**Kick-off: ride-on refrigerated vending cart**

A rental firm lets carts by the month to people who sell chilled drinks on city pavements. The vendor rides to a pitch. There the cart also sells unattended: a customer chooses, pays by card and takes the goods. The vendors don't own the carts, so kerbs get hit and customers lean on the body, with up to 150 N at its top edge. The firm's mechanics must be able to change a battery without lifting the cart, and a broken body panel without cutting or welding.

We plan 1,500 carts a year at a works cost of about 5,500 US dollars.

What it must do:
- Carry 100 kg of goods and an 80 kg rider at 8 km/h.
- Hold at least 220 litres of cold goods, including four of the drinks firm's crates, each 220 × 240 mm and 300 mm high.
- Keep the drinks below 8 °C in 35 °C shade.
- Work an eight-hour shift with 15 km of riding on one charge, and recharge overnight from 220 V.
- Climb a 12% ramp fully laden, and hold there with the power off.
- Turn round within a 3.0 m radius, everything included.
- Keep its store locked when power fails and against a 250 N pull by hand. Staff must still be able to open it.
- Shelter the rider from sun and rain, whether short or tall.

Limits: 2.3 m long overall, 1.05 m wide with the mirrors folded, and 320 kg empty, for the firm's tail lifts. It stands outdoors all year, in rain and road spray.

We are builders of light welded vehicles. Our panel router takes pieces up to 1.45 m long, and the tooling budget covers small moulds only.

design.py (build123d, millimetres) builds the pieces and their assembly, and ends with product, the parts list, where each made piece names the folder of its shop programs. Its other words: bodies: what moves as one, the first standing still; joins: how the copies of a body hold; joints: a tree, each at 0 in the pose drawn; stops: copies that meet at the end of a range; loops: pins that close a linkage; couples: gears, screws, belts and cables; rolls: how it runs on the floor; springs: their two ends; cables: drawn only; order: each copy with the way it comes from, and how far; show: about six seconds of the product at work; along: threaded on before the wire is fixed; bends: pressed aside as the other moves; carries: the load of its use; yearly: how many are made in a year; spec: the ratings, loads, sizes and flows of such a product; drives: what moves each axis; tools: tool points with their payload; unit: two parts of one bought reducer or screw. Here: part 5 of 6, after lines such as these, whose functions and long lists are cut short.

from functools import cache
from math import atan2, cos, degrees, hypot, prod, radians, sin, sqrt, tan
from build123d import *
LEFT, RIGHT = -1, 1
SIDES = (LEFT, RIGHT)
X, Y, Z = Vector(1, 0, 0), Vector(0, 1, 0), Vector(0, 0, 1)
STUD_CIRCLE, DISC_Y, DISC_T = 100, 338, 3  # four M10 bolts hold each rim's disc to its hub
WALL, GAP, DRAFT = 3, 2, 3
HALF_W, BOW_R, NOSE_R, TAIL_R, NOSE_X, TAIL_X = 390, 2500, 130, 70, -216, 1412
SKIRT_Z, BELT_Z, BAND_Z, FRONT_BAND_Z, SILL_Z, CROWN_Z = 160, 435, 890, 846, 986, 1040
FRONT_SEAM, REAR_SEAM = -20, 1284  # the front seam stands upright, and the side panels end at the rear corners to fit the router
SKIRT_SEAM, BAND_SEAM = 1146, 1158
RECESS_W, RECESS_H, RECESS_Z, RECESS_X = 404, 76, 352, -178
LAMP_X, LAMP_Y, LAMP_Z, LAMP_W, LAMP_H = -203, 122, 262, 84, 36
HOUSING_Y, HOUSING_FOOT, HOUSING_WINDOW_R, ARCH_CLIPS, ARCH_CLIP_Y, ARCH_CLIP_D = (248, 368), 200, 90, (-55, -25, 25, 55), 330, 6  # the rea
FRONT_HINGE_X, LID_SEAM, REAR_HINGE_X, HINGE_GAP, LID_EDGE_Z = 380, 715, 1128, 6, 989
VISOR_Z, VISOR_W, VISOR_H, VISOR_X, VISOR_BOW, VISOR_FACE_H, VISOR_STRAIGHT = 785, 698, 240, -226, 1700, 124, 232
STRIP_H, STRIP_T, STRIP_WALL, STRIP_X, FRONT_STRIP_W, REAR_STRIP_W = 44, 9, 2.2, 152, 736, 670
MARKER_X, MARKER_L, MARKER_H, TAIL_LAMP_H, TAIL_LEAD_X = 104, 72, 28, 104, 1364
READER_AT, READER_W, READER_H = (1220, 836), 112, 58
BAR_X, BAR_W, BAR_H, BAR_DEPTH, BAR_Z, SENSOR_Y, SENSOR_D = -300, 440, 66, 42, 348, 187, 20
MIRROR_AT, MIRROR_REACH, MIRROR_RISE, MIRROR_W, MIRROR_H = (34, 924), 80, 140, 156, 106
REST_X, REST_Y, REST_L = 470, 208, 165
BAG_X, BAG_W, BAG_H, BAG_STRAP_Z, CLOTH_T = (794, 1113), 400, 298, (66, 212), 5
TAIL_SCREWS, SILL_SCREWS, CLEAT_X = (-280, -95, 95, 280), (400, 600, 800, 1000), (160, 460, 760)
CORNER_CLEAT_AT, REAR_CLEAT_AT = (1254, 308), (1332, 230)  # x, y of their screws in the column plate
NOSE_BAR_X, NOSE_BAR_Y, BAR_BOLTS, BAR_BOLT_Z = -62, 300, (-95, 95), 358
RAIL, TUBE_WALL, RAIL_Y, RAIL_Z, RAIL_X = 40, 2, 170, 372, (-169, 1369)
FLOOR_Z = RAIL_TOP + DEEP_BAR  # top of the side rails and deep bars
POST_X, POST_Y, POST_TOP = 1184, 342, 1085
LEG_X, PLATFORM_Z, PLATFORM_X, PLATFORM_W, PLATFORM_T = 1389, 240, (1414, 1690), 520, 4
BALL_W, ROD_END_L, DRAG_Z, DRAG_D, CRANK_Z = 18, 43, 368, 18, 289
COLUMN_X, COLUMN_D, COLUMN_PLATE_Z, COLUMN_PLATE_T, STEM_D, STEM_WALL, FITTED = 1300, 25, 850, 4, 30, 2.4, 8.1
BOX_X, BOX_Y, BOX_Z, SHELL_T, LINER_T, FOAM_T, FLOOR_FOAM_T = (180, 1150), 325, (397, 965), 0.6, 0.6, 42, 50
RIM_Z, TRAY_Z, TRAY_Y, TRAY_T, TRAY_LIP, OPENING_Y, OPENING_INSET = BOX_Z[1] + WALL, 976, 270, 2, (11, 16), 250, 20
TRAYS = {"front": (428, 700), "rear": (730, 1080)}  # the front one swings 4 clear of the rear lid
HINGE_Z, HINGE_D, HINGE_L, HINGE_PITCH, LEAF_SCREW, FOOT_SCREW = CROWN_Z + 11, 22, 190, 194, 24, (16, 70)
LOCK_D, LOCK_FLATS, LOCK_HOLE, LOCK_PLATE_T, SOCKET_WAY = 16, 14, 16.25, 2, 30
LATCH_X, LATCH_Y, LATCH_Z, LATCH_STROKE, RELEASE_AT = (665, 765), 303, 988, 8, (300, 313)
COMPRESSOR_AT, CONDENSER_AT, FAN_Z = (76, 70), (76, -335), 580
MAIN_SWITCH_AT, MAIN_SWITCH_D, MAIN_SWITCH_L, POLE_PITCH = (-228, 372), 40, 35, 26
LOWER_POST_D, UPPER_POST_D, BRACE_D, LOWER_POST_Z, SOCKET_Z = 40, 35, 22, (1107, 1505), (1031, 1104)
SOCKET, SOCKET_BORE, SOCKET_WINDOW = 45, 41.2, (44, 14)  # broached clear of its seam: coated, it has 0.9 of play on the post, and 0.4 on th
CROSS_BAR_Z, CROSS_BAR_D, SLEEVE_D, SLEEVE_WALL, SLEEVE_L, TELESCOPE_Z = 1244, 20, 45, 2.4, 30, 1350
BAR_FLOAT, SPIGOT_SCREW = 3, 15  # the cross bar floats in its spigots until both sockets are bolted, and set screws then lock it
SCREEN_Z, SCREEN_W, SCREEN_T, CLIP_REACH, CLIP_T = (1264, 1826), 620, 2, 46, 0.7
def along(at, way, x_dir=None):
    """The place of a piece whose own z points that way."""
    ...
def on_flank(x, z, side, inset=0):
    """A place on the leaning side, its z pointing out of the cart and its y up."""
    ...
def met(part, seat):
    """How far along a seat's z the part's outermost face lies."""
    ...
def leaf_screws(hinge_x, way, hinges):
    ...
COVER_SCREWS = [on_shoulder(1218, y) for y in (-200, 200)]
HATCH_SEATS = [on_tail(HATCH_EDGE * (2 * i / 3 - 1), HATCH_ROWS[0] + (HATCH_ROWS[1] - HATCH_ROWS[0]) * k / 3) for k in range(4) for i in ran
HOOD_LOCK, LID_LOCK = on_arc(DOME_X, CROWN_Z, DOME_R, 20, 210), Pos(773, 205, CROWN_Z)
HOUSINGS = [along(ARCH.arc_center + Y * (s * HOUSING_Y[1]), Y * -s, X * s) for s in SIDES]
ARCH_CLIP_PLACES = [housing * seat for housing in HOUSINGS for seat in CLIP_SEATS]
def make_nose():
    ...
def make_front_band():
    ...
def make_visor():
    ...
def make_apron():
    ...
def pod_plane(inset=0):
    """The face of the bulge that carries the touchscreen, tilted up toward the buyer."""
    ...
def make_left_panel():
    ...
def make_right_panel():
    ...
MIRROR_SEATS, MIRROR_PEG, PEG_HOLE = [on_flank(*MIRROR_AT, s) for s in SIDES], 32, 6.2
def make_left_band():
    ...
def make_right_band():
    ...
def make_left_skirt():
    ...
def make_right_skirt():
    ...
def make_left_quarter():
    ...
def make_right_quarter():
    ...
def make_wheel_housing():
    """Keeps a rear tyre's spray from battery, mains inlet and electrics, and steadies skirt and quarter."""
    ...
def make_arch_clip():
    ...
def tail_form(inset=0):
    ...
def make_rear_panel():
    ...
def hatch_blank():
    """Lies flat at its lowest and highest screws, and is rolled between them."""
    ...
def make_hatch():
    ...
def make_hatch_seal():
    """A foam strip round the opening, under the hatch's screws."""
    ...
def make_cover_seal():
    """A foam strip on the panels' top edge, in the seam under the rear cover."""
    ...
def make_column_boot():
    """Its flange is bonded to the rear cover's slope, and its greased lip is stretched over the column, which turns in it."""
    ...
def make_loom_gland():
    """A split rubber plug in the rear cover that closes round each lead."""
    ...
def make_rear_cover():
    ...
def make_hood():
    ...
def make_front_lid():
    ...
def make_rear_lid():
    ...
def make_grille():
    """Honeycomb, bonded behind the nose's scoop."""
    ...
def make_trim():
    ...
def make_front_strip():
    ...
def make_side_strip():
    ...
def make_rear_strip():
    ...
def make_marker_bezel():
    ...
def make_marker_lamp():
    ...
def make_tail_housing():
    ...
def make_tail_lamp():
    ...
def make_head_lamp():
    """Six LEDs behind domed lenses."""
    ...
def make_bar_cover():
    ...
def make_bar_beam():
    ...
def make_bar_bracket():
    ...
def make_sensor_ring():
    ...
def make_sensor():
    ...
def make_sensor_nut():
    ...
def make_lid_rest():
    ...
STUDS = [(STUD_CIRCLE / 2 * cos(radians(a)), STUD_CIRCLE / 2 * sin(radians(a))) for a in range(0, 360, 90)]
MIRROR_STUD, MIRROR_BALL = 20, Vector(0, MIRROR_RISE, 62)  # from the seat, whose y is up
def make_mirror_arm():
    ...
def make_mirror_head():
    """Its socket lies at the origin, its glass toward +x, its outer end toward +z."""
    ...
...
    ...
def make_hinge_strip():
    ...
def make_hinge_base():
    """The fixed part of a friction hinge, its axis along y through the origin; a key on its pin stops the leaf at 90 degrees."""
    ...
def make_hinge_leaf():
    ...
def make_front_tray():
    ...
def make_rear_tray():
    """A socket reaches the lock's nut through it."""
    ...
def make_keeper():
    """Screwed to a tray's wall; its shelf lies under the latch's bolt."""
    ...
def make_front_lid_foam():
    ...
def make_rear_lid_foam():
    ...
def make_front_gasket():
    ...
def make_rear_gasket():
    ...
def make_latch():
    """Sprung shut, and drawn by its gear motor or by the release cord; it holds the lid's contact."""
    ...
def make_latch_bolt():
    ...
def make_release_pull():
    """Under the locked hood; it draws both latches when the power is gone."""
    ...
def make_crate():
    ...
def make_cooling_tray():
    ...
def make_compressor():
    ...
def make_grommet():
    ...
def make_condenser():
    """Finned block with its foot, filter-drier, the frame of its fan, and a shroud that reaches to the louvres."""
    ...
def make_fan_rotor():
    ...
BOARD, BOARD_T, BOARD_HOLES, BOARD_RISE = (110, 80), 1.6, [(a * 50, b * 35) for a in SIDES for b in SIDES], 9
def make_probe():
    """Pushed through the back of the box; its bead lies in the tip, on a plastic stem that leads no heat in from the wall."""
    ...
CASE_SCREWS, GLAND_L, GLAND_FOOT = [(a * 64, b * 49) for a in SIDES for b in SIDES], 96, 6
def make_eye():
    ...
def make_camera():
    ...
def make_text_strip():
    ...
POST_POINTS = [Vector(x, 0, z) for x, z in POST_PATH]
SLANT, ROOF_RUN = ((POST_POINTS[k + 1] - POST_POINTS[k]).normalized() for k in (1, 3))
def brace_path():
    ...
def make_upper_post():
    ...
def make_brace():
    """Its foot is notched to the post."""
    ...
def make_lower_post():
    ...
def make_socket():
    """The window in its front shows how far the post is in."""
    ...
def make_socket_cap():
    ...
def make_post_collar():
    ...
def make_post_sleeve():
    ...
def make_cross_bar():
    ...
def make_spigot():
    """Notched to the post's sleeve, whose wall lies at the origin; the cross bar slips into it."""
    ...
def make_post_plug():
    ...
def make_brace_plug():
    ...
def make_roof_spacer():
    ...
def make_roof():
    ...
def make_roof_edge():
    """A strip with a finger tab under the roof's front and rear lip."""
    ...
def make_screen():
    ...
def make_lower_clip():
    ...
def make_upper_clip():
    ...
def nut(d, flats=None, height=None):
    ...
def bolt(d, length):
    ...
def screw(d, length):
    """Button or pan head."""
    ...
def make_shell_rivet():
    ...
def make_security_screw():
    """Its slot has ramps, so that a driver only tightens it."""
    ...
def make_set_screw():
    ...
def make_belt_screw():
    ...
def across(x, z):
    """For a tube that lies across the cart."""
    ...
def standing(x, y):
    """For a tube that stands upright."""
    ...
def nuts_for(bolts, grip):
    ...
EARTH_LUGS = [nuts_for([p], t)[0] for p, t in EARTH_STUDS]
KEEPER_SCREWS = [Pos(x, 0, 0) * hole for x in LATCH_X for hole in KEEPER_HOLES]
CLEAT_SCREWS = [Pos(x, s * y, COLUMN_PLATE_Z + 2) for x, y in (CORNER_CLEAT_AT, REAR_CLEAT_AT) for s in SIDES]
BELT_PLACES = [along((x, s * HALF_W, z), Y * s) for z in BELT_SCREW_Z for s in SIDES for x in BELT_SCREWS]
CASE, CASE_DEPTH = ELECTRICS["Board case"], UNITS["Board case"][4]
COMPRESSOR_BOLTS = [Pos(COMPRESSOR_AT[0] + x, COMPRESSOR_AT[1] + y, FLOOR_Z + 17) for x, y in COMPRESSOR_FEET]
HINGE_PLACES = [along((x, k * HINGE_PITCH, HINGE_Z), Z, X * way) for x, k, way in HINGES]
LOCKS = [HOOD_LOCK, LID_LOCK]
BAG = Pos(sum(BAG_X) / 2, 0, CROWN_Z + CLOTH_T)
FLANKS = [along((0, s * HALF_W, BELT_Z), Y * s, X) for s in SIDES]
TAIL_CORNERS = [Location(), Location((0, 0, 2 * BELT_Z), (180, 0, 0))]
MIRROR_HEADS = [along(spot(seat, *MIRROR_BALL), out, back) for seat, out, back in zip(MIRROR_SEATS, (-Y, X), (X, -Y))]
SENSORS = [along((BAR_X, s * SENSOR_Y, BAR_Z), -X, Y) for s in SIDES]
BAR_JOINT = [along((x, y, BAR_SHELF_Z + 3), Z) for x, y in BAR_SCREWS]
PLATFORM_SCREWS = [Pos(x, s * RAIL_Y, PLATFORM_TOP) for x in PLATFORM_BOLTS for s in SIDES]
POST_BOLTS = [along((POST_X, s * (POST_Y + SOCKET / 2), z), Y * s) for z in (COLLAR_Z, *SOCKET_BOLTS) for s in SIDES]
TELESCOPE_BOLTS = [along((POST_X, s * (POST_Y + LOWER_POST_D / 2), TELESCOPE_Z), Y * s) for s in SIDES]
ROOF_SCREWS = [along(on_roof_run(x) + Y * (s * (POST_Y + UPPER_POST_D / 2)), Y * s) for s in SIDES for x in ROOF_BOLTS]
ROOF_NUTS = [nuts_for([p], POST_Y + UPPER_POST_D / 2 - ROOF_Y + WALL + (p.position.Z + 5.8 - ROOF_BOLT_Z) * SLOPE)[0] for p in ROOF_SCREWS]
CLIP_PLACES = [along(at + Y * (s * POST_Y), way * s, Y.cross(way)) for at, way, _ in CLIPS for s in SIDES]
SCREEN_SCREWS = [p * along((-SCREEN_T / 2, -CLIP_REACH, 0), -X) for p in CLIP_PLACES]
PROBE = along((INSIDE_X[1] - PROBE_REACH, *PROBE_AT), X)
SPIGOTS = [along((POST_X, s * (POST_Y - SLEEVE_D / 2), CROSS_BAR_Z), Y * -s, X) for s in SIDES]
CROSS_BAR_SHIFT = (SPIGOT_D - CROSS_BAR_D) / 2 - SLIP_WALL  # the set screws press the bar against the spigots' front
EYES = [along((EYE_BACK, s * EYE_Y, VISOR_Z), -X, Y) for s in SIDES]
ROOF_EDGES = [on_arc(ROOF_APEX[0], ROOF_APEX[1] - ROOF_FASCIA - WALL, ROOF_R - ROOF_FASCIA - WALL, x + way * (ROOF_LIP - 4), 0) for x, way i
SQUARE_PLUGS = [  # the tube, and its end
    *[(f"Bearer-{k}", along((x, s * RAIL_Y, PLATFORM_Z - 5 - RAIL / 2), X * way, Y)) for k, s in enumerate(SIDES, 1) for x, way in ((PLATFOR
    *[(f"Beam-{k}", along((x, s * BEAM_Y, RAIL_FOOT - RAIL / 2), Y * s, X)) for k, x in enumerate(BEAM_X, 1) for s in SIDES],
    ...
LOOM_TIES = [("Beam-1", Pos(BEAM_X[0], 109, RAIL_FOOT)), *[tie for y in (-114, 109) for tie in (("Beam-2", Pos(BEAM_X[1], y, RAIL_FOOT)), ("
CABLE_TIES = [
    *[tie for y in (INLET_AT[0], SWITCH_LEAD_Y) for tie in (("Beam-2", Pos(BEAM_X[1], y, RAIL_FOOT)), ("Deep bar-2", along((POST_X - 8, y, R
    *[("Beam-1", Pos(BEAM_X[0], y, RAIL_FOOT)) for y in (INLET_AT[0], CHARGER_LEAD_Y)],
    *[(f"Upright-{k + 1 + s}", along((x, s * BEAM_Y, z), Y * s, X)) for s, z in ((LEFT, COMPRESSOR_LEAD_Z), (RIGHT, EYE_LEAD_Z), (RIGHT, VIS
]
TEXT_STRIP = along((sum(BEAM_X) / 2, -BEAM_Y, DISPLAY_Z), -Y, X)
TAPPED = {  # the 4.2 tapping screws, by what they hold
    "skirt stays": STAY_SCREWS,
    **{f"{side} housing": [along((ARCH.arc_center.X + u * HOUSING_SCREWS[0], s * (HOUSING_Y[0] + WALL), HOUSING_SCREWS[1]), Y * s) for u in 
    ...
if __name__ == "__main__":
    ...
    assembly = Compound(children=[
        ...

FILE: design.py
        along((COIL_CROSS_X, -COUPLING[2] / 2, COIL_FOOT), Y) * make_coil_coupling(),  # Coil coupling-1
        *[along((COIL_END_X, *at), X) * make_tail_lagging() for at in PIPE_HOLES],  # Tail lagging
        Pos(*DRAIN_AT, INSIDE_Z) * make_drain(),  # Drain-1
        *[along((x, *at), X * way) * lead_bush(PIPE_HOLE, PIPE_D - 0.3, 1.5) for x, way, holes in zip(BOX_X, (-1, 1), (PIPE_HOLES, [PROBE_AT])) for at in holes],  # Pipe bush
        PROBE * make_probe(),  # Probe-1
        Location() * make_box_rim(),  # Box rim-1
        *[along((x, 0, RIM_Z), Z, X * way) * make_rim_plate() for x, way in RIM_PLATES],  # Rim plate
        *[along((x, s * (BOX_Y + ANCHOR_T / 2), 0), Y * -way, X * way) * make_rim_cheek() for x, way in RIM_PLATES for s in SIDES],  # Rim cheek
        *[along((x, s * (BOX_Y + ANCHOR_T), z), Y * s) * make_shell_rivet() for x, s, z in SHELL_RIVETS],  # Shell rivet
        across(LID_SEAM, BOX_Z[1] - MULLION[1]) * make_mullion(),  # Mullion-1
        *[Pos(sum(ends) / 2, y, INSIDE_Z + LINER_T) * make_crate() for ends in TRAYS.values() for y in (-123, 123)],  # Crate
        *[p * make_hinge_base() for p in HINGE_PLACES],  # Hinge base
        *[p * make_hinge_leaf() for p in HINGE_PLACES],  # Hinge leaf
        *[Pos(x, y, HINGE_FOOT + 4) * screw(4, 8) for x, y in HINGE_SCREWS[:9]],  # Hinge screw
        *[Pos(x, y, HINGE_FOOT + 4) * make_security_screw() for x, y in HINGE_SCREWS[9:]],  # Security screw
        *[along((u, y, CROWN_Z - WALL - 3), -Z) * screw(4, 10) for x, k, way in HINGES for u, y in leaf_screws(x, way, [k])],  # Leaf screw
        *[Pos(x + way * LEAF_SCREW, 0, CROWN_Z - WALL - 3) * make_hinge_strip() for x, _, way in (HINGES[0], HINGES[1], HINGES[3])],  # Hinge strip
        Location() * make_hood(),  # Hood-1
        Location() * make_front_lid(),  # Front lid-1
        Location() * make_rear_lid(),  # Rear lid-1
        Location() * make_front_tray(),  # Front tray-1
        Location() * make_rear_tray(),  # Rear tray-1
        Pos(sum(TRAYS["front"]) / 2, 0, TRAY_Z + TRAY_T) * make_front_lid_foam(),  # Front lid foam-1
        Pos(sum(TRAYS["rear"]) / 2, 0, TRAY_Z + TRAY_T) * make_rear_lid_foam(),  # Rear lid foam-1
        Pos(sum(TRAYS["front"]) / 2, 0, RIM_Z) * make_front_gasket(),  # Front gasket-1
        Pos(sum(TRAYS["rear"]) / 2, 0, RIM_Z) * make_rear_gasket(),  # Rear gasket-1
        *[Pos(REST_X, s * REST_Y, CROWN_Z) * make_lid_rest() for s in SIDES],  # Lid rest
        HOOD_LOCK * make_hood_lock(),  # Hood lock-1
        HOOD_LOCK * make_hood_lock_plug(),  # Hood lock plug-1
        HOOD_LOCK * make_hood_cam(),  # Hood cam-1
        LID_LOCK * make_lid_lock(),  # Lid lock-1
        LID_LOCK * make_lid_lock_plug(),  # Lid lock plug-1
        LID_LOCK * make_lid_cam(),  # Lid cam-1
        *[p * make_lock_plate() for p in nuts_for(LOCKS, WALL + 0.06)],  # Lock plate
        *[p * make_lock_nut() for p in nuts_for(LOCKS, WALL + 0.06 + LOCK_PLATE_T)],  # Lock nut
        nuts_for([LID_LOCK], CROWN_Z - TRAY_Z)[0] * lead_bush(SOCKET_WAY, LOCK_D + 0.2, 4),  # Lock bush-1
        *[nuts_for([p], depth + CAM_T)[0] * screw(4, 8) for p, (depth, _) in zip(LOCKS, (HOOD_CAM, LID_CAM))],  # Cam screw
        *[Pos(x, LATCH_Y, LATCH_FOOT) * make_latch() for x in LATCH_X],  # Latch
        *[Pos(x, LATCH_Y, LATCH_FOOT) * make_latch_bolt() for x in LATCH_X],  # Latch bolt
        *[Pos(x, 0, 0) * make_keeper() for x in LATCH_X],  # Keeper
        *[p * screw(4, 10) for p in KEEPER_SCREWS],  # Keeper screw
        Pos(*RELEASE_AT, RIM_Z) * make_release_pull(),  # Release pull-1
        Location() * make_latch_plate(),  # Latch plate-1
        *[Pos(x, y, LATCH_FOOT + 2) * screw(4, 6) for x, y in LATCH_SCREWS],  # Latch screw
        Location() * make_cooling_tray(),  # Cooling tray-1
        Pos(*COMPRESSOR_AT, FLOOR_Z + 2) * make_compressor(),  # Compressor-1
        *[p * Pos(0, 0, -15) * make_grommet() for p in COMPRESSOR_BOLTS],  # Grommet
        *[p * bolt(6, 25) for p in COMPRESSOR_BOLTS],  # Compressor bolt
        Pos(*CONDENSER_AT, FLOOR_Z + 2) * make_condenser(),  # Condenser-1
        along((CONDENSER_AT[0], CONDENSER_AT[1] + 18, FAN_Z), Y, X) * make_fan_rotor(),  # Fan rotor-1

        Location() * make_apron(),  # Apron-1
        Location() * make_nose(),  # Nose-1
        Location() * make_front_band(),  # Front band-1
        Location() * make_visor(),  # Visor-1
        Location() * make_grille(),  # Grille-1
        Location() * make_trim(),  # Trim-1
        Location() * make_front_strip(),  # Front strip-1
        Location() * make_bulkhead(),  # Bulkhead-1
        *[p * make_eye() for p in EYES],  # Eye
        along((EYE_BACK, 0, VISOR_Z), -X, Y) * make_camera(),  # Camera-1
        *[along((LAMP_X, s * LAMP_Y, LAMP_Z), -X, Y) * make_head_lamp() for s in SIDES],  # Head lamp
        Location() * make_bar_bracket(),  # Bar bracket-1
        *[along((RECESS_X, y, BAR_BOLT_Z), -X) * screw(6, 10) for y in BAR_BOLTS],  # Bracket screw
        *[p * bolt(6, 16) for p in BAR_JOINT],  # Bar bolt
        Location() * make_bar_beam(),  # Bar beam-1
        along((BAR_X + BAR_DEPTH, 0, BAR_Z), -X, Y) * make_bar_cover(),  # Bar cover-1
        *[p * make_sensor() for p in SENSORS],  # Sensor
        *[p * make_sensor_ring() for p in SENSORS],  # Sensor ring
        *[p * make_sensor_nut() for p in nuts_for(SENSORS, WALL + 3)],  # Sensor nut
        *[p * make_wheel_housing() for p in HOUSINGS],  # Wheel housing
        *[p * make_arch_clip() for p in ARCH_CLIP_PLACES],  # Arch clip
        Location() * make_left_skirt(),  # Left skirt-1
        Location() * make_right_skirt(),  # Right skirt-1
        Location() * make_left_quarter(),  # Left quarter-1
        Location() * make_right_quarter(),  # Right quarter-1
        Location() * make_left_panel(),  # Left panel-1
        Location() * make_right_panel(),  # Right panel-1
        *[along((x, 0, 0), Z, X * -s) * make_cleat() for s in SIDES for x in CLEAT_X],  # Cleat
        *[along((CORNER_CLEAT_AT[0], 0, 0), Z, X * -s) * make_corner_cleat() for s in SIDES],  # Corner cleat
        *[Pos(0, s * REAR_CLEAT_AT[1], 0) * make_rear_cleat() for s in SIDES],  # Rear cleat
        *[p * screw(4, 8) for p in CLEAT_SCREWS],  # Cleat screw
        *[p * make_belt_screw() for p in BELT_PLACES],  # Belt screw
        Location() * make_left_band(),  # Left band-1
        Location() * make_right_band(),  # Right band-1
        Location() * make_rear_panel(),  # Rear panel-1
        Location() * make_hatch(),  # Hatch-1
        Location() * make_hatch_seal(),  # Hatch seal-1
        *[p * Pos(0, 0, met(hatch_blank(), p) + 0.02) * screw(4, 16) for p in HATCH_SEATS],  # Hatch screw
        *[nuts_for([p], 0.06 - met(tail_form(WALL), p))[0] * make_hatch_nut() for p in HATCH_SEATS],  # Hatch nut
        Location() * make_rear_cover(),  # Rear cover-1
        Location() * make_cover_seal(),  # Cover seal-1
        Location() * make_column_boot(),  # Column boot-1
        Location() * make_loom_gland(),  # Loom gland-1
        *[p * screw(4, 8) for p in COVER_SCREWS],  # Cover screw
        *[p * Pos((STRIP_X + REAR_SEAM) / 2, 0, 0) * make_side_strip() for p in FLANKS],  # Side strip

        along((TAIL_X + 0.12, 0, BELT_Z), X, Y) * make_rear_strip(),  # Rear strip-1
        *[p * Pos(MARKER_X, 0, 0) * make_marker_bezel() for p in FLANKS],  # Marker bezel
        *[p * Pos(MARKER_X, 0, 0) * make_marker_lamp() for p in FLANKS],  # Marker lamp
        *[p * make_tail_housing() for p in TAIL_CORNERS],  # Tail housing
        *[p * make_tail_lamp() for p in TAIL_CORNERS],  # Tail lamp
        pod_plane().location * make_touchscreen(),  # Touchscreen-1
        on_flank(*READER_AT, LEFT) * make_card_reader(),  # Card reader-1
        TEXT_STRIP * make_text_strip(),  # Text strip-1
        *[p * make_mirror_arm() for p in MIRROR_SEATS],  # Mirror arm
        *[p * along((0, 0, MIRROR_REACH), -Y) * nut(8) for p in MIRROR_SEATS],  # Stalk nut
        *[p * make_mirror_head() for p in MIRROR_HEADS],  # Mirror head
        *[p * make_mirror_glass() for p in MIRROR_HEADS],  # Mirror glass
        *[p * screw(4.2, 9.5) for places in TAPPED.values() for p in places],  # Tapping screw

        *[standing(POST_X, s * POST_Y) * make_post_collar() for s in SIDES],  # Post collar
        *[standing(POST_X, s * POST_Y) * make_socket() for s in SIDES],  # Socket
        *[Pos(POST_X, s * POST_Y, SOCKET_Z[1]) * make_socket_cap() for s in SIDES],  # Socket cap
        *[Pos(POST_X, s * POST_Y, LOWER_POST_Z[0]) * make_lower_post() for s in SIDES],  # Lower post
        *[Pos(POST_X, s * POST_Y, z) * make_post_sleeve() for z in (CROSS_BAR_Z - SLEEVE_L / 2, LOWER_POST_Z[1] - SLEEVE_L) for s in SIDES],  # Post sleeve
        along((POST_X - CROSS_BAR_SHIFT, SLEEVE_D / 2 + BAR_FLOAT - POST_Y, CROSS_BAR_Z), Y) * make_cross_bar(),  # Cross bar-1
        *[p * make_spigot() for p in SPIGOTS],  # Spigot
        *[p * along((CROSS_BAR_D / 2 - CROSS_BAR_SHIFT + 5, 0, SPIGOT_SCREW), X) * make_set_screw() for p in SPIGOTS],  # Set screw
        *[Pos(0, s * POST_Y, 0) * make_upper_post() for s in SIDES],  # Upper post
        *[Pos(0, s * POST_Y, 0) * make_brace() for s in SIDES],  # Brace
        *[along(POST_POINTS[-1] + Y * (s * POST_Y), ROOF_RUN) * make_post_plug() for s in SIDES],  # Post plug
        *[along(brace_path()[-1] + Y * (s * POST_Y), ROOF_RUN) * make_brace_plug() for s in SIDES],  # Brace plug
        *[p * screw(6, 55) for p in POST_BOLTS],  # Post screw
        *[p * screw(6, 50) for p in TELESCOPE_BOLTS],  # Telescope screw
        Location() * make_roof(),  # Roof-1
        *[p * make_roof_edge() for p in ROOF_EDGES],  # Roof edge
        *[p * make_roof_spacer() for p in nuts_for(ROOF_SCREWS, UPPER_POST_D)],  # Roof spacer
        *[p * screw(6, 60) for p in ROOF_SCREWS],  # Roof screw
        Location() * make_screen(),  # Screen-1
        *[p * make_lower_clip() for p in CLIP_PLACES[:4]],  # Lower clip
        *[p * make_upper_clip() for p in CLIP_PLACES[4:]],  # Upper clip
        *[p * screw(5, 12) for p in SCREEN_SCREWS],  # Screen screw
        *[p * nut(5) for p in nuts_for(SCREEN_SCREWS, SCREEN_T + 2 * CLIP_T)],  # Nut M5
        *[p * nut(6) for p in nuts_for(PLATFORM_SCREWS, RAIL + PLATFORM_T) + nuts_for(COMPRESSOR_BOLTS, 17) + nuts_for(BAR_JOINT, 6) + [lug * Pos(0, 0, 1) for lug in EARTH_LUGS]],  # Nut M6
        *[p * nut(6) for p in nuts_for(POST_BOLTS, SOCKET) + nuts_for(TELESCOPE_BOLTS, LOWER_POST_D) + ROOF_NUTS],  # Nut M6

        Location() * make_cloth(),  # Cloth-1
        BAG * make_bag(),  # Bag-1
        BAG * make_bag_straps(),  # Bag straps-1
        *[BAG * along(((BAG_X[0] - BAG_X[1]) / 2 - 2.5, 102, z), -X, Y) * make_bag_buckle() for z in BAG_STRAP_Z],  # Bag buckle
    ])


# ---------------------------------------------------------------- The product


def some(name, *numbers):
    return [f"{name}-{k}" for k in numbers]


def run(name, first, last):
    return some(name, *range(first, last + 1))


def ones(*names):
    return [f"{name}-1" for name in names]


def pair(*names):
    return [f"{name}-{k}" for name in names for k in (1, 2)]


def tapped(*uses):
    owners = [use for use, places in TAPPED.items() for _ in places]
    return [f"Tapping screw-{k}" for k, use in enumerate(owners, 1) if use in uses]


def made(material, finish, *names, **more):
    return {name: {"folder": name.lower().replace(" ", "_"), "material": material, "finish": finish, **more} for name in names}


def bought(name, finish, grams, material="steel", **more):
    return {"bought": name, "finish": finish, "material": material, "grams": grams, **more}


def thread(d, pitch, a, b, male=False):
    return {"male": male, "d": d, "pitch": pitch, "from": list(a), "to": list(b)}


def joined(kind, first, *others):
    return [[first, other, kind] for other in others]


def put(way, travel, *copies):
    """One step for each copy; a list of copies goes in as one."""
    return [{"put": c if isinstance(c, list) else [c], "from": list(way), "travel": travel} for c in copies]


def route(copies, *moves):
    """One step of several straight moves, from its place outward."""
    return [{"put": copies, "path": [list(move) for move in moves]}]


def aside(name, first, *steps):
    """A group that is built on the bench."""
    return [{"group": name, "steps": [{"put": first if isinstance(first, list) else [first]}, *[step for part in steps for step in part]]}]


def bolted(way, travel, bolts, nuts):
    return put(way, travel, bolts) + put(-way, 25, nuts)


def hinge(name, on, at, axis, moves=None, **more):
    return {"name": name, "type": "hinge", "on": on, "moves": moves or name, "at": list(at), "axis": list(axis), **more}


CREAM, IVORY, GREY, DARK_GREY, BLACK = "#e6d5c1 plastic", "#efe8da plastic", "#7a7a7c plastic", "#69696b plastic", "#0e0e10 plastic"
CHASSIS, CANOPY, STEEL, MILD_STEEL, ALUMINIUM = "black paint", "#efe8da paint", "structural steel S355", "mild steel S235", "aluminium 5052-H32"
AXLE = "transaxle gearbox 22:1 with differential, 48 V 900 W brushless motor, Hall sensors, 6 N m spring brake with cable release, and drum brakes"
WHEEL, ROD_END, MIRROR, BAG_NAME = "tubeless wheel 330 x 110 on an 8 inch steel rim, 4 holes PCD 100", "rod end M10, female, wide ball", "scooter mirror on a stalk, M8 stud", "insulated delivery bag"
ASSIST, FLANGE_UNIT, FRICTION_HINGE = "power steering motor 12 V 150 W with worm gear, torque and angle sensors and driver", "flange ball bearing unit, bore 25", "torque hinge 190 mm, leaf tapped 3 x M4, 6 N m against closing, stop at 90 degrees"
LATCH, CONDENSER, SENSOR = "sealed gear motor latch 12 V 0.8 A, 60 N pull, sprung shut, with lid contact and release lever", "fan motor 12 V 3 W on its condenser, with guard, shroud and filter-drier", "ultrasonic sensor M20, 12 V"
FRONT_DAMPER, REAR_DAMPER, CASE_NAME = "coil-over damper 165 mm, stroke 16, spring 170 N/mm, with bump stop", "coil-over damper 165 mm, stroke 42, spring 55 N/mm", "sealed enclosure 140 x 110 x 43 with slots for two entry strips"
SHORT_LOCK, LONG_LOCK = "cam lock 16 x 26, 14 across flats, with a 60 mm cam", "cam lock 16 x 108, 14 across flats, with a 45 mm cam"
TIP_WHEEL = "anti-tip wheel 75 x 25 on its axle tube, bore 8"
DRUM_THREADS = [thread(10, 1.5, (x, y, DISC_Y), (x, y, DISC_Y - 14)) for x, y in STUDS]

pieces = {
    **made(STEEL, CHASSIS, "Main rail", "Beam", "Deep bar", "Cross tube", "Nose bar", "Nose bow", "Tail bar", "Side rail", "Upright", "Top rail", "Waist rail", "Post", "Leg", "Bearer", "Crank post"),
    **made(STEEL, CHASSIS, "Front plate", "Chin stay", "Tower", "Clevis", "Hanger", "Crank fork", "Foot plate", "Lock stop", "Column plate", "Small sleeve", "Large sleeve", "Battery tray", "Bar bracket", "Bar beam"),
    **made(STEEL, CHASSIS, "Tower brace", "Tray lug", "Tray pin", "Tip plate", "Mirror bracket"),
    **made(STEEL, CHASSIS, "Pivot tube", "Floating tube", "Kingpin boss", "Crank tube", "Cheek", "Arm web", "Left yoke", "Right yoke", "Stub axle", "Cradle arm", "Tie lever", "Drag lever", "Stem", "Bar plate", "Handlebar", "Console plate"),
    **made(STEEL, "zinc steel", "Pitman arm", "Tie rod", "Drag link", "Column"),
    **made(ALUMINIUM, "#7a7a7c paint", "Platform"),
    **made(STEEL, CANOPY, "Post collar", "Socket", "Socket cap", "Lower post", "Post sleeve", "Cross bar", "Spigot", "Upper post", "Brace"),
    **made(MILD_STEEL, CHASSIS, "Cooling tray", "Bulkhead", "Skirt stay", "Housing stay", "Bay floor", "Splash plate"),
    **made(MILD_STEEL, "zinc steel", "Hub spacer", "Skid", "Rim plate", "Rim cheek", "Latch plate", "Hinge strip", "Lock plate"),
    **made(MILD_STEEL, "#7a7a7c paint", "Kick plate"),
    **made("alloy steel 42CrMo4", "zinc steel", "Pivot sleeve", "Kingpin", "Crank sleeve"),
    **made("aluminium 6063-T6", "aluminium", "Mullion"),
    **made("steel C45", "zinc steel", "Hub"),
    **made("galvanised steel DX51D", "zinc steel", "Shell", "Shell end", "Shell back", "Electrics plate"),
    **made("stainless steel 304", "stainless steel", "Liner", "Liner end", "Liner back", "Keeper", "Cam strike"),
    **made(ALUMINIUM, "aluminium", "Cleat", "Corner cleat", "Rear cleat"),
    **made("copper", "copper", "Left coil", "Right coil"),
    **made("foam", "#e9dfa8 foam", "Floor foam", "Left foam", "Right foam", "End foam", "Back foam", "Top foam", "Front lid foam", "Rear lid foam"),  # rigid polyurethane board
    **made("rubber EPDM", "black rubber", "Box mount"),
    **made("ASA", CREAM, "Nose", "Left panel", "Right panel", "Rear panel"),
    **made(ALUMINIUM, "#e6d5c1 paint", "Hatch"),
    **made("ASA", IVORY, "Hood", "Front lid", "Rear lid", "Lid rest", "Roof", "Roof edge", "Console"),
    **made("ASA", GREY, "Apron", "Left skirt", "Right skirt", "Left quarter", "Right quarter", "Bar cover", "Platform strip"),
    **made("ASA", "#8b8985 plastic", "Wheel cover"),
    **made("ASA", DARK_GREY, "Front strip", "Side strip", "Rear strip", "Marker bezel", "Tail housing"),
    **made("ASA", BLACK, "Grille", "Rear cover", "Wheel housing"),
    **made("ASA", "#bfc3c4 plastic", "Trim"),
    **made("PC", BLACK, "Visor", "Front band", "Left band", "Right band"),
    **made("PC", "clear", "Screen"),
    **made("ABS", "white plastic", "Box rim", "Ceiling", "Front tray", "Rear tray"),
    **made("FR4", "green", "Body board"),
    "Tyre": bought(WHEEL, "#232323 rubber", 2300, "rubber"),
    "Rim": bought(WHEEL, "black paint", 1900),
    "Bush": bought("flanged sintered bronze bush 18 x 22 x 17", "bronze", 20, "sintered bronze"),
    "Tip wheel": bought(TIP_WHEEL, "black plastic", 85, "PA6"),
    "Tip wheel tube": bought(TIP_WHEEL, "zinc steel", 19),
    "Bearing inner": {"bought": "BEARING 6004"},
    "Bearing outer": {"bought": "BEARING 6004"},
    "Axle washer": bought("hardened washer 16.5 x 26.8 x 3", "zinc steel", 8),
    "Front damper": bought(FRONT_DAMPER, "black paint", 330),
    "Front damper rod": bought(FRONT_DAMPER, "chrome", 190),
    "Front spring": bought(FRONT_DAMPER, "red paint", 480, "spring steel"),
    "Bump stop": bought(FRONT_DAMPER, "black rubber", 20, "rubber"),
    "Rear spring": bought(REAR_DAMPER, "red paint", 330, "spring steel"),
    "Rear damper": bought(REAR_DAMPER, "black paint", 350),
    "Rear damper rod": bought(REAR_DAMPER, "chrome", 190),
    "Transaxle": bought(AXLE, "aluminium", 7200, "aluminium"),
    "Left shaft": bought(AXLE, "steel", 2700, threads=DRUM_THREADS),
    "Right shaft": bought(AXLE, "steel", 2400, threads=DRUM_THREADS),
    "Differential": bought(AXLE, "steel", 2200),
    "Layshaft": bought(AXLE, "steel", 1100),
    "Rotor": bought(AXLE, "steel", 2700),
    "Motor": bought(AXLE, "black paint", 5200),
    "Motor brake": bought(AXLE, "zinc steel", 1300),
    "Rod end": bought(ROD_END, "zinc steel", 55, threads=[thread(10, 1.5, (ROD_END_L, 0, 0), (22, 0, 0))]),
    "Rod ball": bought(ROD_END, "chrome", 22),
    "Assist unit": bought(ASSIST, "aluminium", 3600, "aluminium", threads=[thread(8, 1.25, (x - COLUMN_X, y, 0), (x - COLUMN_X, y, 10)) for x, y in ASSIST_BOLTS]),
    "Assist shaft": bought(ASSIST, "steel", 1100, threads=[thread(12, 1.75, (0, 0, PITMAN_Z - ASSIST_Z), (0, 0, PITMAN_Z - ASSIST_Z - 18), True)]),
    "Flange bearing": bought(FLANGE_UNIT, "zinc steel", 110),
    "Flange bearing ring": bought(FLANGE_UNIT, "steel", 70, threads=[thread(5, 0.8, (16, 0, 20), (12.5, 0, 20))]),
    "Grip": bought("heated grip for a 22 mm bar, 12 V 15 W", "black rubber", 110, "rubber"),
    "Bar end": bought("ribbed bar end plug", "chrome", 40, "aluminium"),
    "Switch pod": bought("handlebar switch pod with Hall thumb throttle, horn button and turn switch, 22 mm clamp", "black plastic", 120, "PA6"),
    "Brake lever": bought("twin-cable brake lever with parking catch and cut-off switch, 22 mm clamp", "black paint", 140, "aluminium"),
    "Release lever": bought("thumb lever for a Bowden cable, sprung back, with safety catch and cut-off switch, 22 mm clamp", "red plastic", 90, "PA6"),
    "Dash display": bought("dash display 12 V with bonding gasket", "black plastic", 130, "ABS"),
    "Key switch": bought("key switch 19 mm, 60 V 5 A", "chrome", 60, "zinc", threads=[thread(19, 1, (0, 0, 0), (0, 0, -12), True)]),
    "Key nut": bought("panel nut M19 x 1", "zinc steel", 6, threads=[thread(19, 1, (0, 0, 0), (0, 0, 4))]),
    "Stop button": bought("emergency stop button 22 mm, 60 V 6 A", "red plastic", 60, "PA6", threads=[thread(22, 1, (0, 0, 0), (0, 0, -12), True)]),
    "Button nut": bought("panel nut M22 x 1", "black plastic", 3, "PA6", threads=[thread(22, 1, (0, 0, 0), (0, 0, 5))]),
    "Mat": bought("pressure switch mat 490 x 246", "black rubber", 750, "rubber"),
    "Battery": bought("sealed lithium battery 48 V 50 Ah with 100 A fuse, protection board, thermistor and 120 A socket", "#2d4f7c paint", 22000, "aluminium"),
    "Battery plug": bought("sealed two-pole plug 120 A with a latch", "#e2701e plastic", 120, "PA6"),
    "Charger": bought("sealed charger, 220 V AC to 54.6 V 8 A, with drive interlock", "aluminium", 2600, "aluminium"),
    "Charge inlet": bought("sealed mains inlet 250 V 10 A, 3 poles, with 6 A fuse, moulded lead and cap", "black plastic", 45, "PA6", threads=[thread(24, 1.5, (0, 0, 0), (0, 0, -24), True)]),
    "Inlet nut": bought("panel nut M24 x 1.5", "black plastic", 4, "PA6", threads=[thread(24, 1.5, (0, 0, 0), (0, 0, 5))]),
    "Main switch": bought("sealed battery isolator switch 60 V 150 A, M40 neck, with removable key", "red plastic", 190, "PA6", threads=[thread(MAIN_SWITCH_D, 1.5, (0, 0, 0), (0, 0, -14), True)]),
    "Switch nut": bought("panel nut M40 x 1.5", "black plastic", 8, "PA6", threads=[thread(MAIN_SWITCH_D, 1.5, (0, 0, 0), (0, 0, 6))]),
    "Horn": bought("sealed piezo horn and reversing buzzer, 12 V 3.6 W, 100 dB", "black plastic", 90, "ABS"),
    "Probe": bought("air temperature probe 8 x 100, NTC 10k on a plastic stem", "white plastic", 8, "ABS"),
    "Traction controller": bought("brushless motor controller 48 V, 55 A limit, with speed ramps and brake output", "aluminium", 1400, "aluminium"),
    "Contactor": bought("contactor 48 V 100 A", "black plastic", 380, "PA6"),
    "Main fuse": bought("fuses 80 A, 15 A and 10 A in a holder", "red plastic", 120, "PA6"),
    "Converter": bought("DC converter 48 V to 12 V 40 A with fused outputs", "aluminium", 750, "aluminium"),
    "Kiosk computer": bought("fanless computer with LTE modem, 12 V 15 W", "black paint", 900, "aluminium"),
    "Board case": bought(CASE_NAME, "grey plastic", 140, "PC", threads=[thread(3, 0.5, (x, y, z), (x, y, z - depth)) for holes, z, depth in ((BOARD_HOLES, BOARD_RISE, 7), (CASE_SCREWS, CASE_DEPTH, 10)) for x, y in holes]),
    "Case lid": bought(CASE_NAME, "clear", 55, "PC"),
    "Gland strip": bought("split rubber cable entry strip, 6 holes of 3 to 5 mm", "black rubber", 25, "rubber"),
    "Lower gland strip": bought("split rubber cable entry strip, 10 holes of 3.5 to 6 mm", "black rubber", 25, "rubber"),
    "Loom gland": bought("split rubber grommet for a 24 mm hole, for leads of 8 and 3 x 5 mm", "black rubber", 5, "rubber EPDM"),
    "Column boot": bought("rubber boot with a lip for a 25 mm column", "black rubber", 12, "rubber EPDM"),
    "Hatch seal": bought("self-adhesive closed-cell EPDM foam strip 18 x 5, 1.9 m", "black foam", 25, "foam"),
    "Cover seal": bought("self-adhesive closed-cell EPDM foam strip 5 x 3, 1.1 m", "black foam", 3, "foam"),
    "Coil coupling": bought("copper capillary coupling for 8 mm tube, EN 1254-1", "copper", 4, "copper"),
    "Tail lagging": bought("closed-cell pipe lagging for 8 mm tube, 9 mm wall", "black foam", 2, "foam"),
    "Compressor": bought("variable-speed compressor 12 V 90 W with driver and thermostat input", "black paint", 4300),
    "Grommet": bought("rubber compressor foot with steel sleeve", "black rubber", 6, "rubber"),
    "Condenser": bought(CONDENSER, "aluminium", 1300, "aluminium"),
    "Fan rotor": bought(CONDENSER, "black plastic", 70, "PBT"),
    "Drain": bought("drain socket 24 mm with duckbill valve", "white plastic", 25, "PVC"),
    "Crate": bought("bottle crate 220 x 240 x 300", "white plastic", 650, "PP"),
    "Hinge base": bought(FRICTION_HINGE, CANOPY, 260, "zinc"),
    "Hinge leaf": bought(FRICTION_HINGE, CANOPY, 220, "zinc", threads=[thread(4, 0.7, (x, y, CROWN_Z - HINGE_Z), (x, y, CROWN_Z - HINGE_Z + 4)) for x, y in leaf_screws(0, 1, [0])]),
    "Latch": bought(LATCH, "zinc steel", 160),
    "Latch bolt": bought(LATCH, "steel", 25),
    "Release pull": bought("Bowden release with pull ring, on a self-adhesive base", "red plastic", 15, "PA6"),
    "Front gasket": bought("hollow EPDM bulb seal 10 x 10, self-adhesive, 1.5 m joined to a ring", "black rubber", 55, "rubber EPDM"),
    "Rear gasket": bought("hollow EPDM bulb seal 10 x 10, self-adhesive, 1.65 m joined to a ring", "black rubber", 60, "rubber EPDM"),
    **{name: piece for place, size, (depth, _), grams in (("Hood", SHORT_LOCK, HOOD_CAM, 30), ("Lid", LONG_LOCK, LID_CAM, 80)) for name, piece in {
        f"{place} lock": bought(size, "chrome", grams, "zinc", threads=[thread(LOCK_D, 1, (0, 0, 0), (0, 0, 0.1 - depth), True)]),
        f"{place} lock plug": bought(size, "chrome", grams / 2, "zinc", threads=[thread(4, 0.7, (0, 0, 0.1 - depth - CAM_T), (0, 0, 10 - depth - CAM_T))]),
        f"{place} cam": bought(size, "zinc steel", 20),
    }.items()},
    "Lock nut": bought("panel nut M16 x 1", "zinc steel", 5, threads=[thread(LOCK_D, 1, (0, 0, 0), (0, 0, 4))]),
    "Hatch nut": bought("bonding nut M4 on a 16 mm base", "zinc steel", 3, threads=[thread(4, 0.7, (0, 0, 0), (0, 0, 6))]),
    "Weld nut": bought("weld nut M8, DIN 929", "steel", 6, threads=[thread(8, 1.25, (0, 0, 0), (0, 0, 6.5))]),
    "Shell rivet": bought("closed-end blind rivet 4 x 8, domed", "zinc steel", 1, set=True),
    "Security screw": bought("one-way security screw M4 x 8", "stainless steel", 1, "stainless steel", threads=[thread(4, 0.7, (0, 0, 0), (0, 0, -8), True)]),
    "Belt screw": bought("truss head tapping screw 4.2 x 9.5, head 11", "zinc steel", 2, threads=[thread(4.2, -1.4, (0, 0, 0), (0, 0, -9.5), True)]),
    "Arch clip": bought("ribbed push clip for a 6 mm hole", "black plastic", 1, "PA6"),
    "Earth lug": bought("toothed ring terminal M6", "brass", 2, "brass"),
    "Loom tie": bought("cable tie 4.8 x 250 on a self-adhesive base", "black plastic", 3, "PA6"),
    "Cable tie": bought("cable tie 4.8 x 100 on a self-adhesive base", "black plastic", 2, "PA6"),
    "Eye": bought("LED matrix module 188 x 80, 12 V 6 W", "#16b4d8 plastic", 260, "PC"),
    "Camera": bought("USB camera module", "black plastic", 70, "ABS"),
    "Text strip": bought("LED text display 450 x 64, 12 V 12 W", "black plastic", 520, "PC"),
    "Touchscreen": bought("10 inch outdoor touch monitor, 12 V 8 W, with bonding gasket", "#10150f plastic", 650, "glass"),
    "Card reader": bought("card payment reader, USB", CREAM, 220, "ABS"),
    "Head lamp": bought("sealed LED lamp 84 x 36, 12 V 6 W", "chrome", 110, "PC"),
    "Marker lamp": bought("sealed LED side turn lamp, smoked, 12 V 1 W", BLACK, 25, "PC"),
    "Tail lamp": bought("sealed LED tail, stop and turn lamp, 12 V 4 W", "#c8421e plastic", 45, "PC"),
    "Sensor": bought(SENSOR, "black plastic", 25, "PBT", threads=[thread(SENSOR_D, 1.5, (0, 0, 0), (0, 0, -30), True)]),
    "Sensor ring": bought(SENSOR, "#9a9a9c plastic", 3, "PBT"),
    "Sensor nut": bought("panel nut M20 x 1.5", "black plastic", 3, "PA6", threads=[thread(SENSOR_D, 1.5, (0, 0, 0), (0, 0, 5))]),
    "Mirror arm": bought(MIRROR, "black plastic", 260, threads=[thread(8, 1.25, (0, 0, 0), (0, 0, -MIRROR_STUD), True)]),
    "Stalk nut": bought(MIRROR, "zinc steel", 6),
    "Mirror head": bought(MIRROR, "black plastic", 150, "PP"),
    "Mirror glass": bought(MIRROR, "chrome", 60, "glass"),
    "Post plug": bought("ribbed tube end plug 35 mm", IVORY, 8, "HDPE"),
    "Brace plug": bought("ribbed tube end plug 22 mm", IVORY, 4, "HDPE"),
    "Square plug": bought("ribbed tube end plug 40 x 40", "black plastic", 9, "HDPE"),
    "Lead bush": bought("rubber cable bush for a 5 mm hole", "black rubber", 1, "rubber"),
    "Pipe bush": bought("rubber grommet for a 14 mm hole", "black rubber", 1, "rubber"),
    "Loom bush": bought("rubber grommet for a 24 mm hole", "black rubber", 3, "rubber"),
    "Lock bush": bought("rubber grommet for a 30 mm hole", "white rubber", 4, "rubber"),
    "Roof spacer": bought("rubber spacer 6.4 x 14 x 12.5", "white rubber", 2, "rubber"),
    "Lower clip": bought("adjustable band clip 32 to 42 mm with a tab", "stainless steel", 14, "stainless steel", flexible=True),
    "Upper clip": bought("P-clip 35 mm", "stainless steel", 13, "stainless steel", flexible=True),
    "Bag": bought(BAG_NAME, "#e3bf8c fabric", 1300, "fabric", prop=True),
    "Bag straps": bought(BAG_NAME, "#3a2420 fabric", 200, "fabric", prop=True),
    "Bag buckle": bought(BAG_NAME, "chrome", 8, prop=True),
    "Cloth": bought("microfibre cloth, folded", "#f3df6a fabric", 90, "fabric", prop=True),
    **{name: {"bought": size} for name, size in {
        "Pivot bolt": "ISO4017 M12x140", "Kingpin bolt": "ISO4017 M12x90", "Crank bolt": "ISO4017 M12x180", "Wheel bolt": "ISO4017 M10x16", "Damper bolt": "ISO4017 M10x50", "Ball bolt": "ISO4017 M10x40",
        "Axle bolt": "ISO4017 M8x60", "Tip bolt": "ISO4017 M8x60", "Tray bolt": "ISO4017 M8x16", "Stem bolt": "ISO4017 M8x45", "Column bolt": "ISO4017 M8x40", "Bearing bolt": "ISO4017 M8x25", "Assist bolt": "ISO4017 M8x16",
        "Box bolt": "ISO4017 M6x55", "Compressor bolt": "ISO4017 M6x25", "Bar bolt": "ISO4017 M6x16", "Earth screw": "ISO7380 M6x16", "Battery bolt": "ISO4017 M8x16",
        "Roof screw": "ISO7380 M6x60", "Platform screw": "ISO7380 M6x55", "Post screw": "ISO7380 M6x55", "Telescope screw": "ISO7380 M6x50", "Bracket screw": "ISO7380 M6x10", "Screen screw": "ISO7380 M5x12",
        "Hinge screw": "ISO7380 M4x8", "Latch screw": "ISO7380 M4x6", "Console screw": "ISO7380 M4x12", "Hatch screw": "ISO7380 M4x16", "Keeper screw": "ISO7380 M4x10", "Leaf screw": "ISO7380 M4x10", "Cleat screw": "ISO7380 M4x8", "Cover screw": "ISO7380 M4x8", "Cam screw": "ISO7380 M4x8",
        "Set screw": "ISO4026 M5x5", "Case screw": "ISO7045 M3x8", "Tapping screw": "TAPPING 4.2x9.5", "Drag stud": "ROD M10x60",
        "Axle nut": "ISO7040 M16", "Nut M12": "ISO7040 M12", "Nut M10": "ISO7040 M10", "Nut M8": "ISO7040 M8", "Nut M6": "ISO7040 M6", "Nut M5": "ISO7040 M5", "Nut M4": "ISO10511 M4", "Jam nut": "ISO4035 M10",
    }.items()},  # the pivot bolts are tightened to 50 N m; every bolt without a lock nut gets threadlocker
}

NAMES = ((1, LEFT, "left"), (2, RIGHT, "right"))
STRUTS = [("front left", "left arm"), ("front right", "right arm"), ("rear left", "cradle"), ("rear right", "cradle")]
STRUT_COPIES = [(f"{end} damper-{k}", f"{end} damper rod-{k}", f"{end} spring-{k}") for end in ("Front", "Rear") for k in (1, 2)]
CRADLE_TUBES = ["Pivot tube-3", "Floating tube-1"]
AXLE_UNIT = ones("Transaxle", "Motor", "Motor brake", "Left shaft", "Right shaft", "Differential", "Layshaft", "Rotor")


def wheel_copies(k):
    return [*some("Rim", k), *some("Tyre", k), *some("Wheel cover", k), *run("Wheel bolt", 4 * k - 3, 4 * k)]


def ball_copies(*ends):
    return [copy for k in ends for copy in (f"Rod ball-{k}", f"Ball bolt-{k}", f"Nut M10-{k + 8}")]


bodies = {"frame": ones("Main rail")}
for k, s, side in NAMES:
    two = (2 * k - 1, 2 * k)
    bodies[f"{side} arm"] = [f"Pivot tube-{k}", f"Kingpin boss-{k}", f"Arm web-{k}", *some("Cheek", *two), *some("Bush", *two, 2 * k + 7, 2 * k + 8), f"Damper bolt-{k + 4}", f"Nut M10-{k + 4}"]
    bodies[f"{side} knuckle"] = [f"{side.title()} yoke-1", *[f"{n}-{k}" for n in ("Stub axle", "Kingpin", "Kingpin bolt", "Hub spacer", "Axle washer", "Axle nut")], f"Nut M12-{k + 4}", *some("Bearing inner", *two), *ball_copies(2 * k - 1)]
    bodies[f"front {side} wheel"] = [f"Hub-{k}", *some("Bearing outer", *two), *wheel_copies(k)]
    bodies[f"rear {side} wheel"] = [f"{side.title()} shaft-1", *wheel_copies(k + 2)]
    bodies[f"{side} tip wheel"] = [f"Tip wheel-{k}"]
    bodies[f"{side} tie rod"] = [f"Tie rod-{k}", *some("Rod end", *two), *some("Jam nut", *two)]
for (strut, _), (tube, piston, _) in zip(STRUTS, STRUT_COPIES):
    bodies[f"{strut} damper"], bodies[f"{strut} piston"] = [tube], [piston]
for k, _, side in NAMES:
    bodies[f"front {side} piston"].append(f"Bump stop-{k}")
bodies |= {
    "cradle": [*pair("Cradle arm"), "Cross tube-2", *CRADLE_TUBES, *run("Bush", 5, 8), *some("Clevis", 5, 6), *some("Damper bolt", 7, 8), *some("Nut M10", 7, 8), *AXLE_UNIT[:3], *run("Large sleeve", 1, 4), *run("Axle bolt", 1, 4), *run("Nut M8", 1, 4), *some("Square plug", 12, 13)],
    "differential": ones("Differential"),
    "layshaft": ones("Layshaft"),
    "rotor": ones("Rotor"),
    "bellcrank": [*ones("Crank tube", "Tie lever", "Drag lever"), *some("Bush", 13, 14), *ball_copies(2, 4, 6)],
    "drag link": ["Drag link-1", *pair("Drag stud"), *some("Rod end", 5, 6), *run("Jam nut", 5, 8)],
    "column": [
        *ones("Assist shaft", "Pitman arm", "Column", "Column bolt", "Flange bearing ring", "Set screw", "Stem", "Handlebar", "Brake lever", "Release lever", "Console plate", "Console", "Dash display", "Key switch", "Key nut", "Stop button", "Button nut"),
        *pair("Stem bolt", "Bar plate", "Grip", "Bar end", "Switch pod"), *some("Loom bush", 2, 3), "Nut M12-8", *ball_copies(5), *run("Nut M8", 7, 9), *run("Console screw", 1, 4), *run("Nut M4", 1, 4),
    ],
    "hood": [*ones("Hood", "Hinge leaf", "Hinge strip", "Hood lock", "Lock plate", "Lock nut"), *run("Leaf screw", 1, 3)],
    "hood lock": ones("Hood lock plug", "Hood cam", "Cam screw"),
    "lid lock": [*ones("Lid lock plug", "Lid cam"), "Cam screw-2"],
    "front lid": [*ones("Front lid", "Front tray", "Front lid foam"), *some("Hinge leaf", 2, 3), "Hinge strip-2", *pair("Lid rest"), *run("Leaf screw", 4, 9), "Keeper-1", *pair("Keeper screw"), *some("Nut M4", 5, 6)],
    "rear lid": [*ones("Rear lid", "Rear tray", "Rear lid foam"), *some("Hinge leaf", 4, 5), "Hinge strip-3", "Lid lock-1", "Lock plate-2", "Lock nut-2", "Lock bush-1", *run("Leaf screw", 10, 15), "Keeper-2", *some("Keeper screw", 3, 4), *some("Nut M4", 7, 8)],
    "front latch": ["Latch bolt-1"],
    "rear latch": ["Latch bolt-2"],
    "fan": ["Fan rotor-1"],
    "bag": [*ones("Cloth", "Bag", "Bag straps"), *pair("Bag buckle")],
}

joins = [
    *joined("weld", "Column plate-1", *pair("Post")), *joined("weld", "Crank fork-1", *ones("Beam", "Crank post")), *joined("weld", "Front plate-1", "Nose bow-1"),  # MIG, in a jig
    *joined("weld", "Beam-1", "Crank post-1", *pair("Splash plate")), *joined("weld", "Main rail-1", "Lock stop-1"), *joined("weld", "Battery tray-1", *run("Weld nut", 1, 8), *run("Tray pin", 1, 4)),
    *joined("weld", "Tower brace-1", *pair("Tower"), "Cross tube-1"), *joined("weld", "Liner-1", *ones("Liner end", "Liner back")),
    *joined("weld", "Crank tube-1", *ones("Tie lever", "Drag lever")), *joined("weld", "Stem-1", *pair("Bar plate"), "Console plate-1"), *joined("weld", "Handlebar-1", *pair("Bar plate")),
    *[[tube, f"{name}-{k}", kind] for name, kind, places in (("Square plug", "press", SQUARE_PLUGS), ("Loom tie", "glue", LOOM_TIES), ("Cable tie", "glue", CABLE_TIES)) for k, (tube, _) in enumerate(places, 1)],
    *[[f"Bush-{2 * k - u}", tube, "press"] for k, tube in enumerate([*pair("Pivot tube"), *CRADLE_TUBES, *pair("Kingpin boss"), "Crank tube-1"], 1) for u in (0, 1)],
    *[[f"Wheel cover-{k}", f"Rim-{k}", "snap"] for k in range(1, 5)], *joined("snap", "Battery plug-1", "Battery-1"),
    *joined("clamp", "Handlebar-1", *ones("Brake lever", "Release lever"), *pair("Switch pod")),
    *joined("glue", "Handlebar-1", *pair("Grip")), *joined("press", "Handlebar-1", *pair("Bar end")),
    *joined("glue", "Console-1", "Dash display-1"), *joined("glue", "Platform-1", "Mat-1", *pair("Platform strip")), *joined("glue", "Roof-1", *pair("Roof edge")),
    *joined("glue", "Shell-1", *pair("Skid"), *ones("Left foam", "Right foam", "Shell end", "Shell back", "Floor foam")),  # polyurethane adhesive
    *joined("glue", "Liner-1", *ones("Left coil", "Right coil", "Left foam", "Right foam", "Floor foam", "Drain")),
    *joined("solder", "Coil coupling-1", *ones("Left coil", "Right coil")), *[[f"{side.title()} coil-1", f"Tail lagging-{k}", "glue"] for k, _, side in NAMES],
    *joined("glue", "End foam-1", "Shell end-1", "Liner end-1"), *joined("glue", "Back foam-1", "Shell back-1", "Liner back-1", "Probe-1"),
    *joined("press", "Shell end-1", *pair("Pipe bush")), *joined("press", "Shell back-1", "Pipe bush-3"),
    *joined("glue", "Box rim-1", *pair("Rim plate"), *ones("Left foam", "Right foam", "End foam", "Back foam", "Mullion", "Latch plate", "Top foam", "Front gasket", "Rear gasket", "Release pull")),
    *joined("glue", "Ceiling-1", *ones("Top foam", "Box rim", "Liner", "Liner end", "Liner back", "Cam strike")),  # food-grade silicone
    *[[f"Rim plate-{(k + 1) // 2}", f"Rim cheek-{k}", "weld"] for k in range(1, 5)],
    *[[f"Shell rivet-{k}", "Shell-1", "stake"] for k in range(1, len(SHELL_RIVETS) + 1)],
    *[[f"Crate-{k}", "Liner-1", "rests"] for k in range(1, 5)],
    *joined("glue", "Front lid-1", "Front tray-1", "Hinge strip-2", *pair("Lid rest")), *joined("glue", "Rear lid-1", "Rear tray-1", "Hinge strip-3", "Lock plate-2"), *joined("glue", "Hood-1", "Hinge strip-1", "Lock plate-1"),
    *joined("glue", "Front tray-1", "Front lid foam-1"), *joined("glue", "Rear tray-1", "Rear lid foam-1"), *joined("press", "Rear tray-1", "Lock bush-1"),
    *joined("glue", "Nose-1", *ones("Visor", "Grille", "Trim", "Front strip")), *joined("glue", "Front band-1", "Visor-1"),  # acrylic foam tape
    *joined("glue", "Apron-1", *pair("Head lamp")),
    *joined("glue", "Left panel-1", "Touchscreen-1", "Card reader-1"), *joined("glue", "Rear panel-1", *ones("Rear strip", "Hatch seal", "Cover seal"), *pair("Tail housing", "Rear cleat"), *run("Hatch nut", 1, len(HATCH_SEATS))),
    *joined("press", "Column plate-1", "Loom bush-1"), *joined("press", "Rear cover-1", "Loom gland-1"), *joined("glue", "Rear cover-1", "Column boot-1"), *joined("press", "Console plate-1", *some("Loom bush", 2, 3)), *joined("rests", "Bag-1", "Cloth-1"),
]
for k, s, side in NAMES:
    two = (2 * k - 1, 2 * k)
    joins += [
        *joined("weld", f"Main rail-{k}", *pair("Beam", "Deep bar", "Tower"), *ones("Cross tube", "Nose bar", "Front plate", "Foot plate"), f"Leg-{k}", f"Chin stay-{k}", f"Clevis-{k + 2}", f"Hanger-{k}", f"Housing stay-{k}"),
        *joined("weld", f"Beam-{k}", *some("Tray lug", *two), *some("Skirt stay", k, k + 2)), *joined("weld", f"Bearer-{k}", *some("Tip plate", *two)), *joined("weld", f"Waist rail-{k}", f"Mirror bracket-{k}"),
        *joined("weld", f"Bay floor-{k}", "Deep bar-2", f"Side rail-{k}", "Tail bar-1"), *joined("press", f"Bay floor-{k}", f"Loom bush-{k + 3}"),
        *joined("weld", f"Arm web-{k}", *some("Cheek", *two)), *joined("glue", f"Main rail-{k}", *some("Box mount", k + 4, k + 6, k + 8)),
        *joined("weld", f"Side rail-{k}", *pair("Deep bar"), *some("Upright", *two)), *joined("weld", f"Top rail-{k}", *some("Upright", *two)), *joined("weld", f"Waist rail-{k}", *some("Upright", *two), f"Post-{k}"),
        *joined("weld", "Beam-1", f"Upright-{two[0]}"), *joined("weld", "Beam-2", f"Upright-{two[1]}", f"Hanger-{k}"), *joined("weld", "Deep bar-2", f"Post-{k}"), *joined("weld", "Cross tube-1", f"Clevis-{k}"),
        *joined("weld", f"Leg-{k}", f"Bearer-{k}", "Tail bar-1"), *joined("weld", f"Pivot tube-{k}", *some("Cheek", *two)), *joined("weld", f"Kingpin boss-{k}", *some("Cheek", *two)),
        *joined("weld", f"{side.title()} yoke-1", f"Stub axle-{k}"), *joined("weld", f"Cradle arm-{k}", CRADLE_TUBES[k - 1], "Cross tube-2", f"Clevis-{k + 4}"),
        *joined("weld", f"Main rail-{k}", *some("Small sleeve", *two)), *joined("weld", f"Bearer-{k}", *some("Small sleeve", 2 * k + 3, 2 * k + 4)),
        *joined("weld", f"Cradle arm-{k}", *some("Large sleeve", *two)),
        *joined("press", f"Brace-{k}", f"Brace plug-{k}"), *joined("press", f"Side rail-{k}", f"Lead bush-{k}"),
        *joined("press", f"Hub-{k}", *some("Bearing outer", *two)),
        *joined("weld", f"Socket cap-{k}", f"Socket-{k}"), *joined("weld", f"Lower post-{k}", f"Socket cap-{k}", *some("Post sleeve", k, k + 2)), *joined("weld", f"Post sleeve-{k}", f"Spigot-{k}"), *joined("weld", f"Upper post-{k}", f"Brace-{k}"),
        *joined("press", f"Upper post-{k}", f"Post plug-{k}"), *joined("clamp", f"Lower post-{k}", *some("Lower clip", k, k + 2)), *joined("clamp", f"Upper post-{k}", *some("Upper clip", k, k + 2)),
        *joined("glue", f"{side.title()} panel-1", *run("Cleat", 3 * k - 2, 3 * k), f"Corner cleat-{k}", f"Side strip-{k}", f"Marker bezel-{k}", f"Marker lamp-{k}"), *joined("glue", f"Tail housing-{k}", f"Tail lamp-{k}"),
    ]
for n, place in enumerate(ARCH_CLIP_PLACES):
    k, _, side = NAMES[n // len(ARCH_CLIPS)]
    joins += joined("press", f"Arch clip-{n + 1}", f"Wheel housing-{k}", f"{side.title()} {'skirt' if place.position.X < SKIRT_SEAM else 'quarter'}-1")
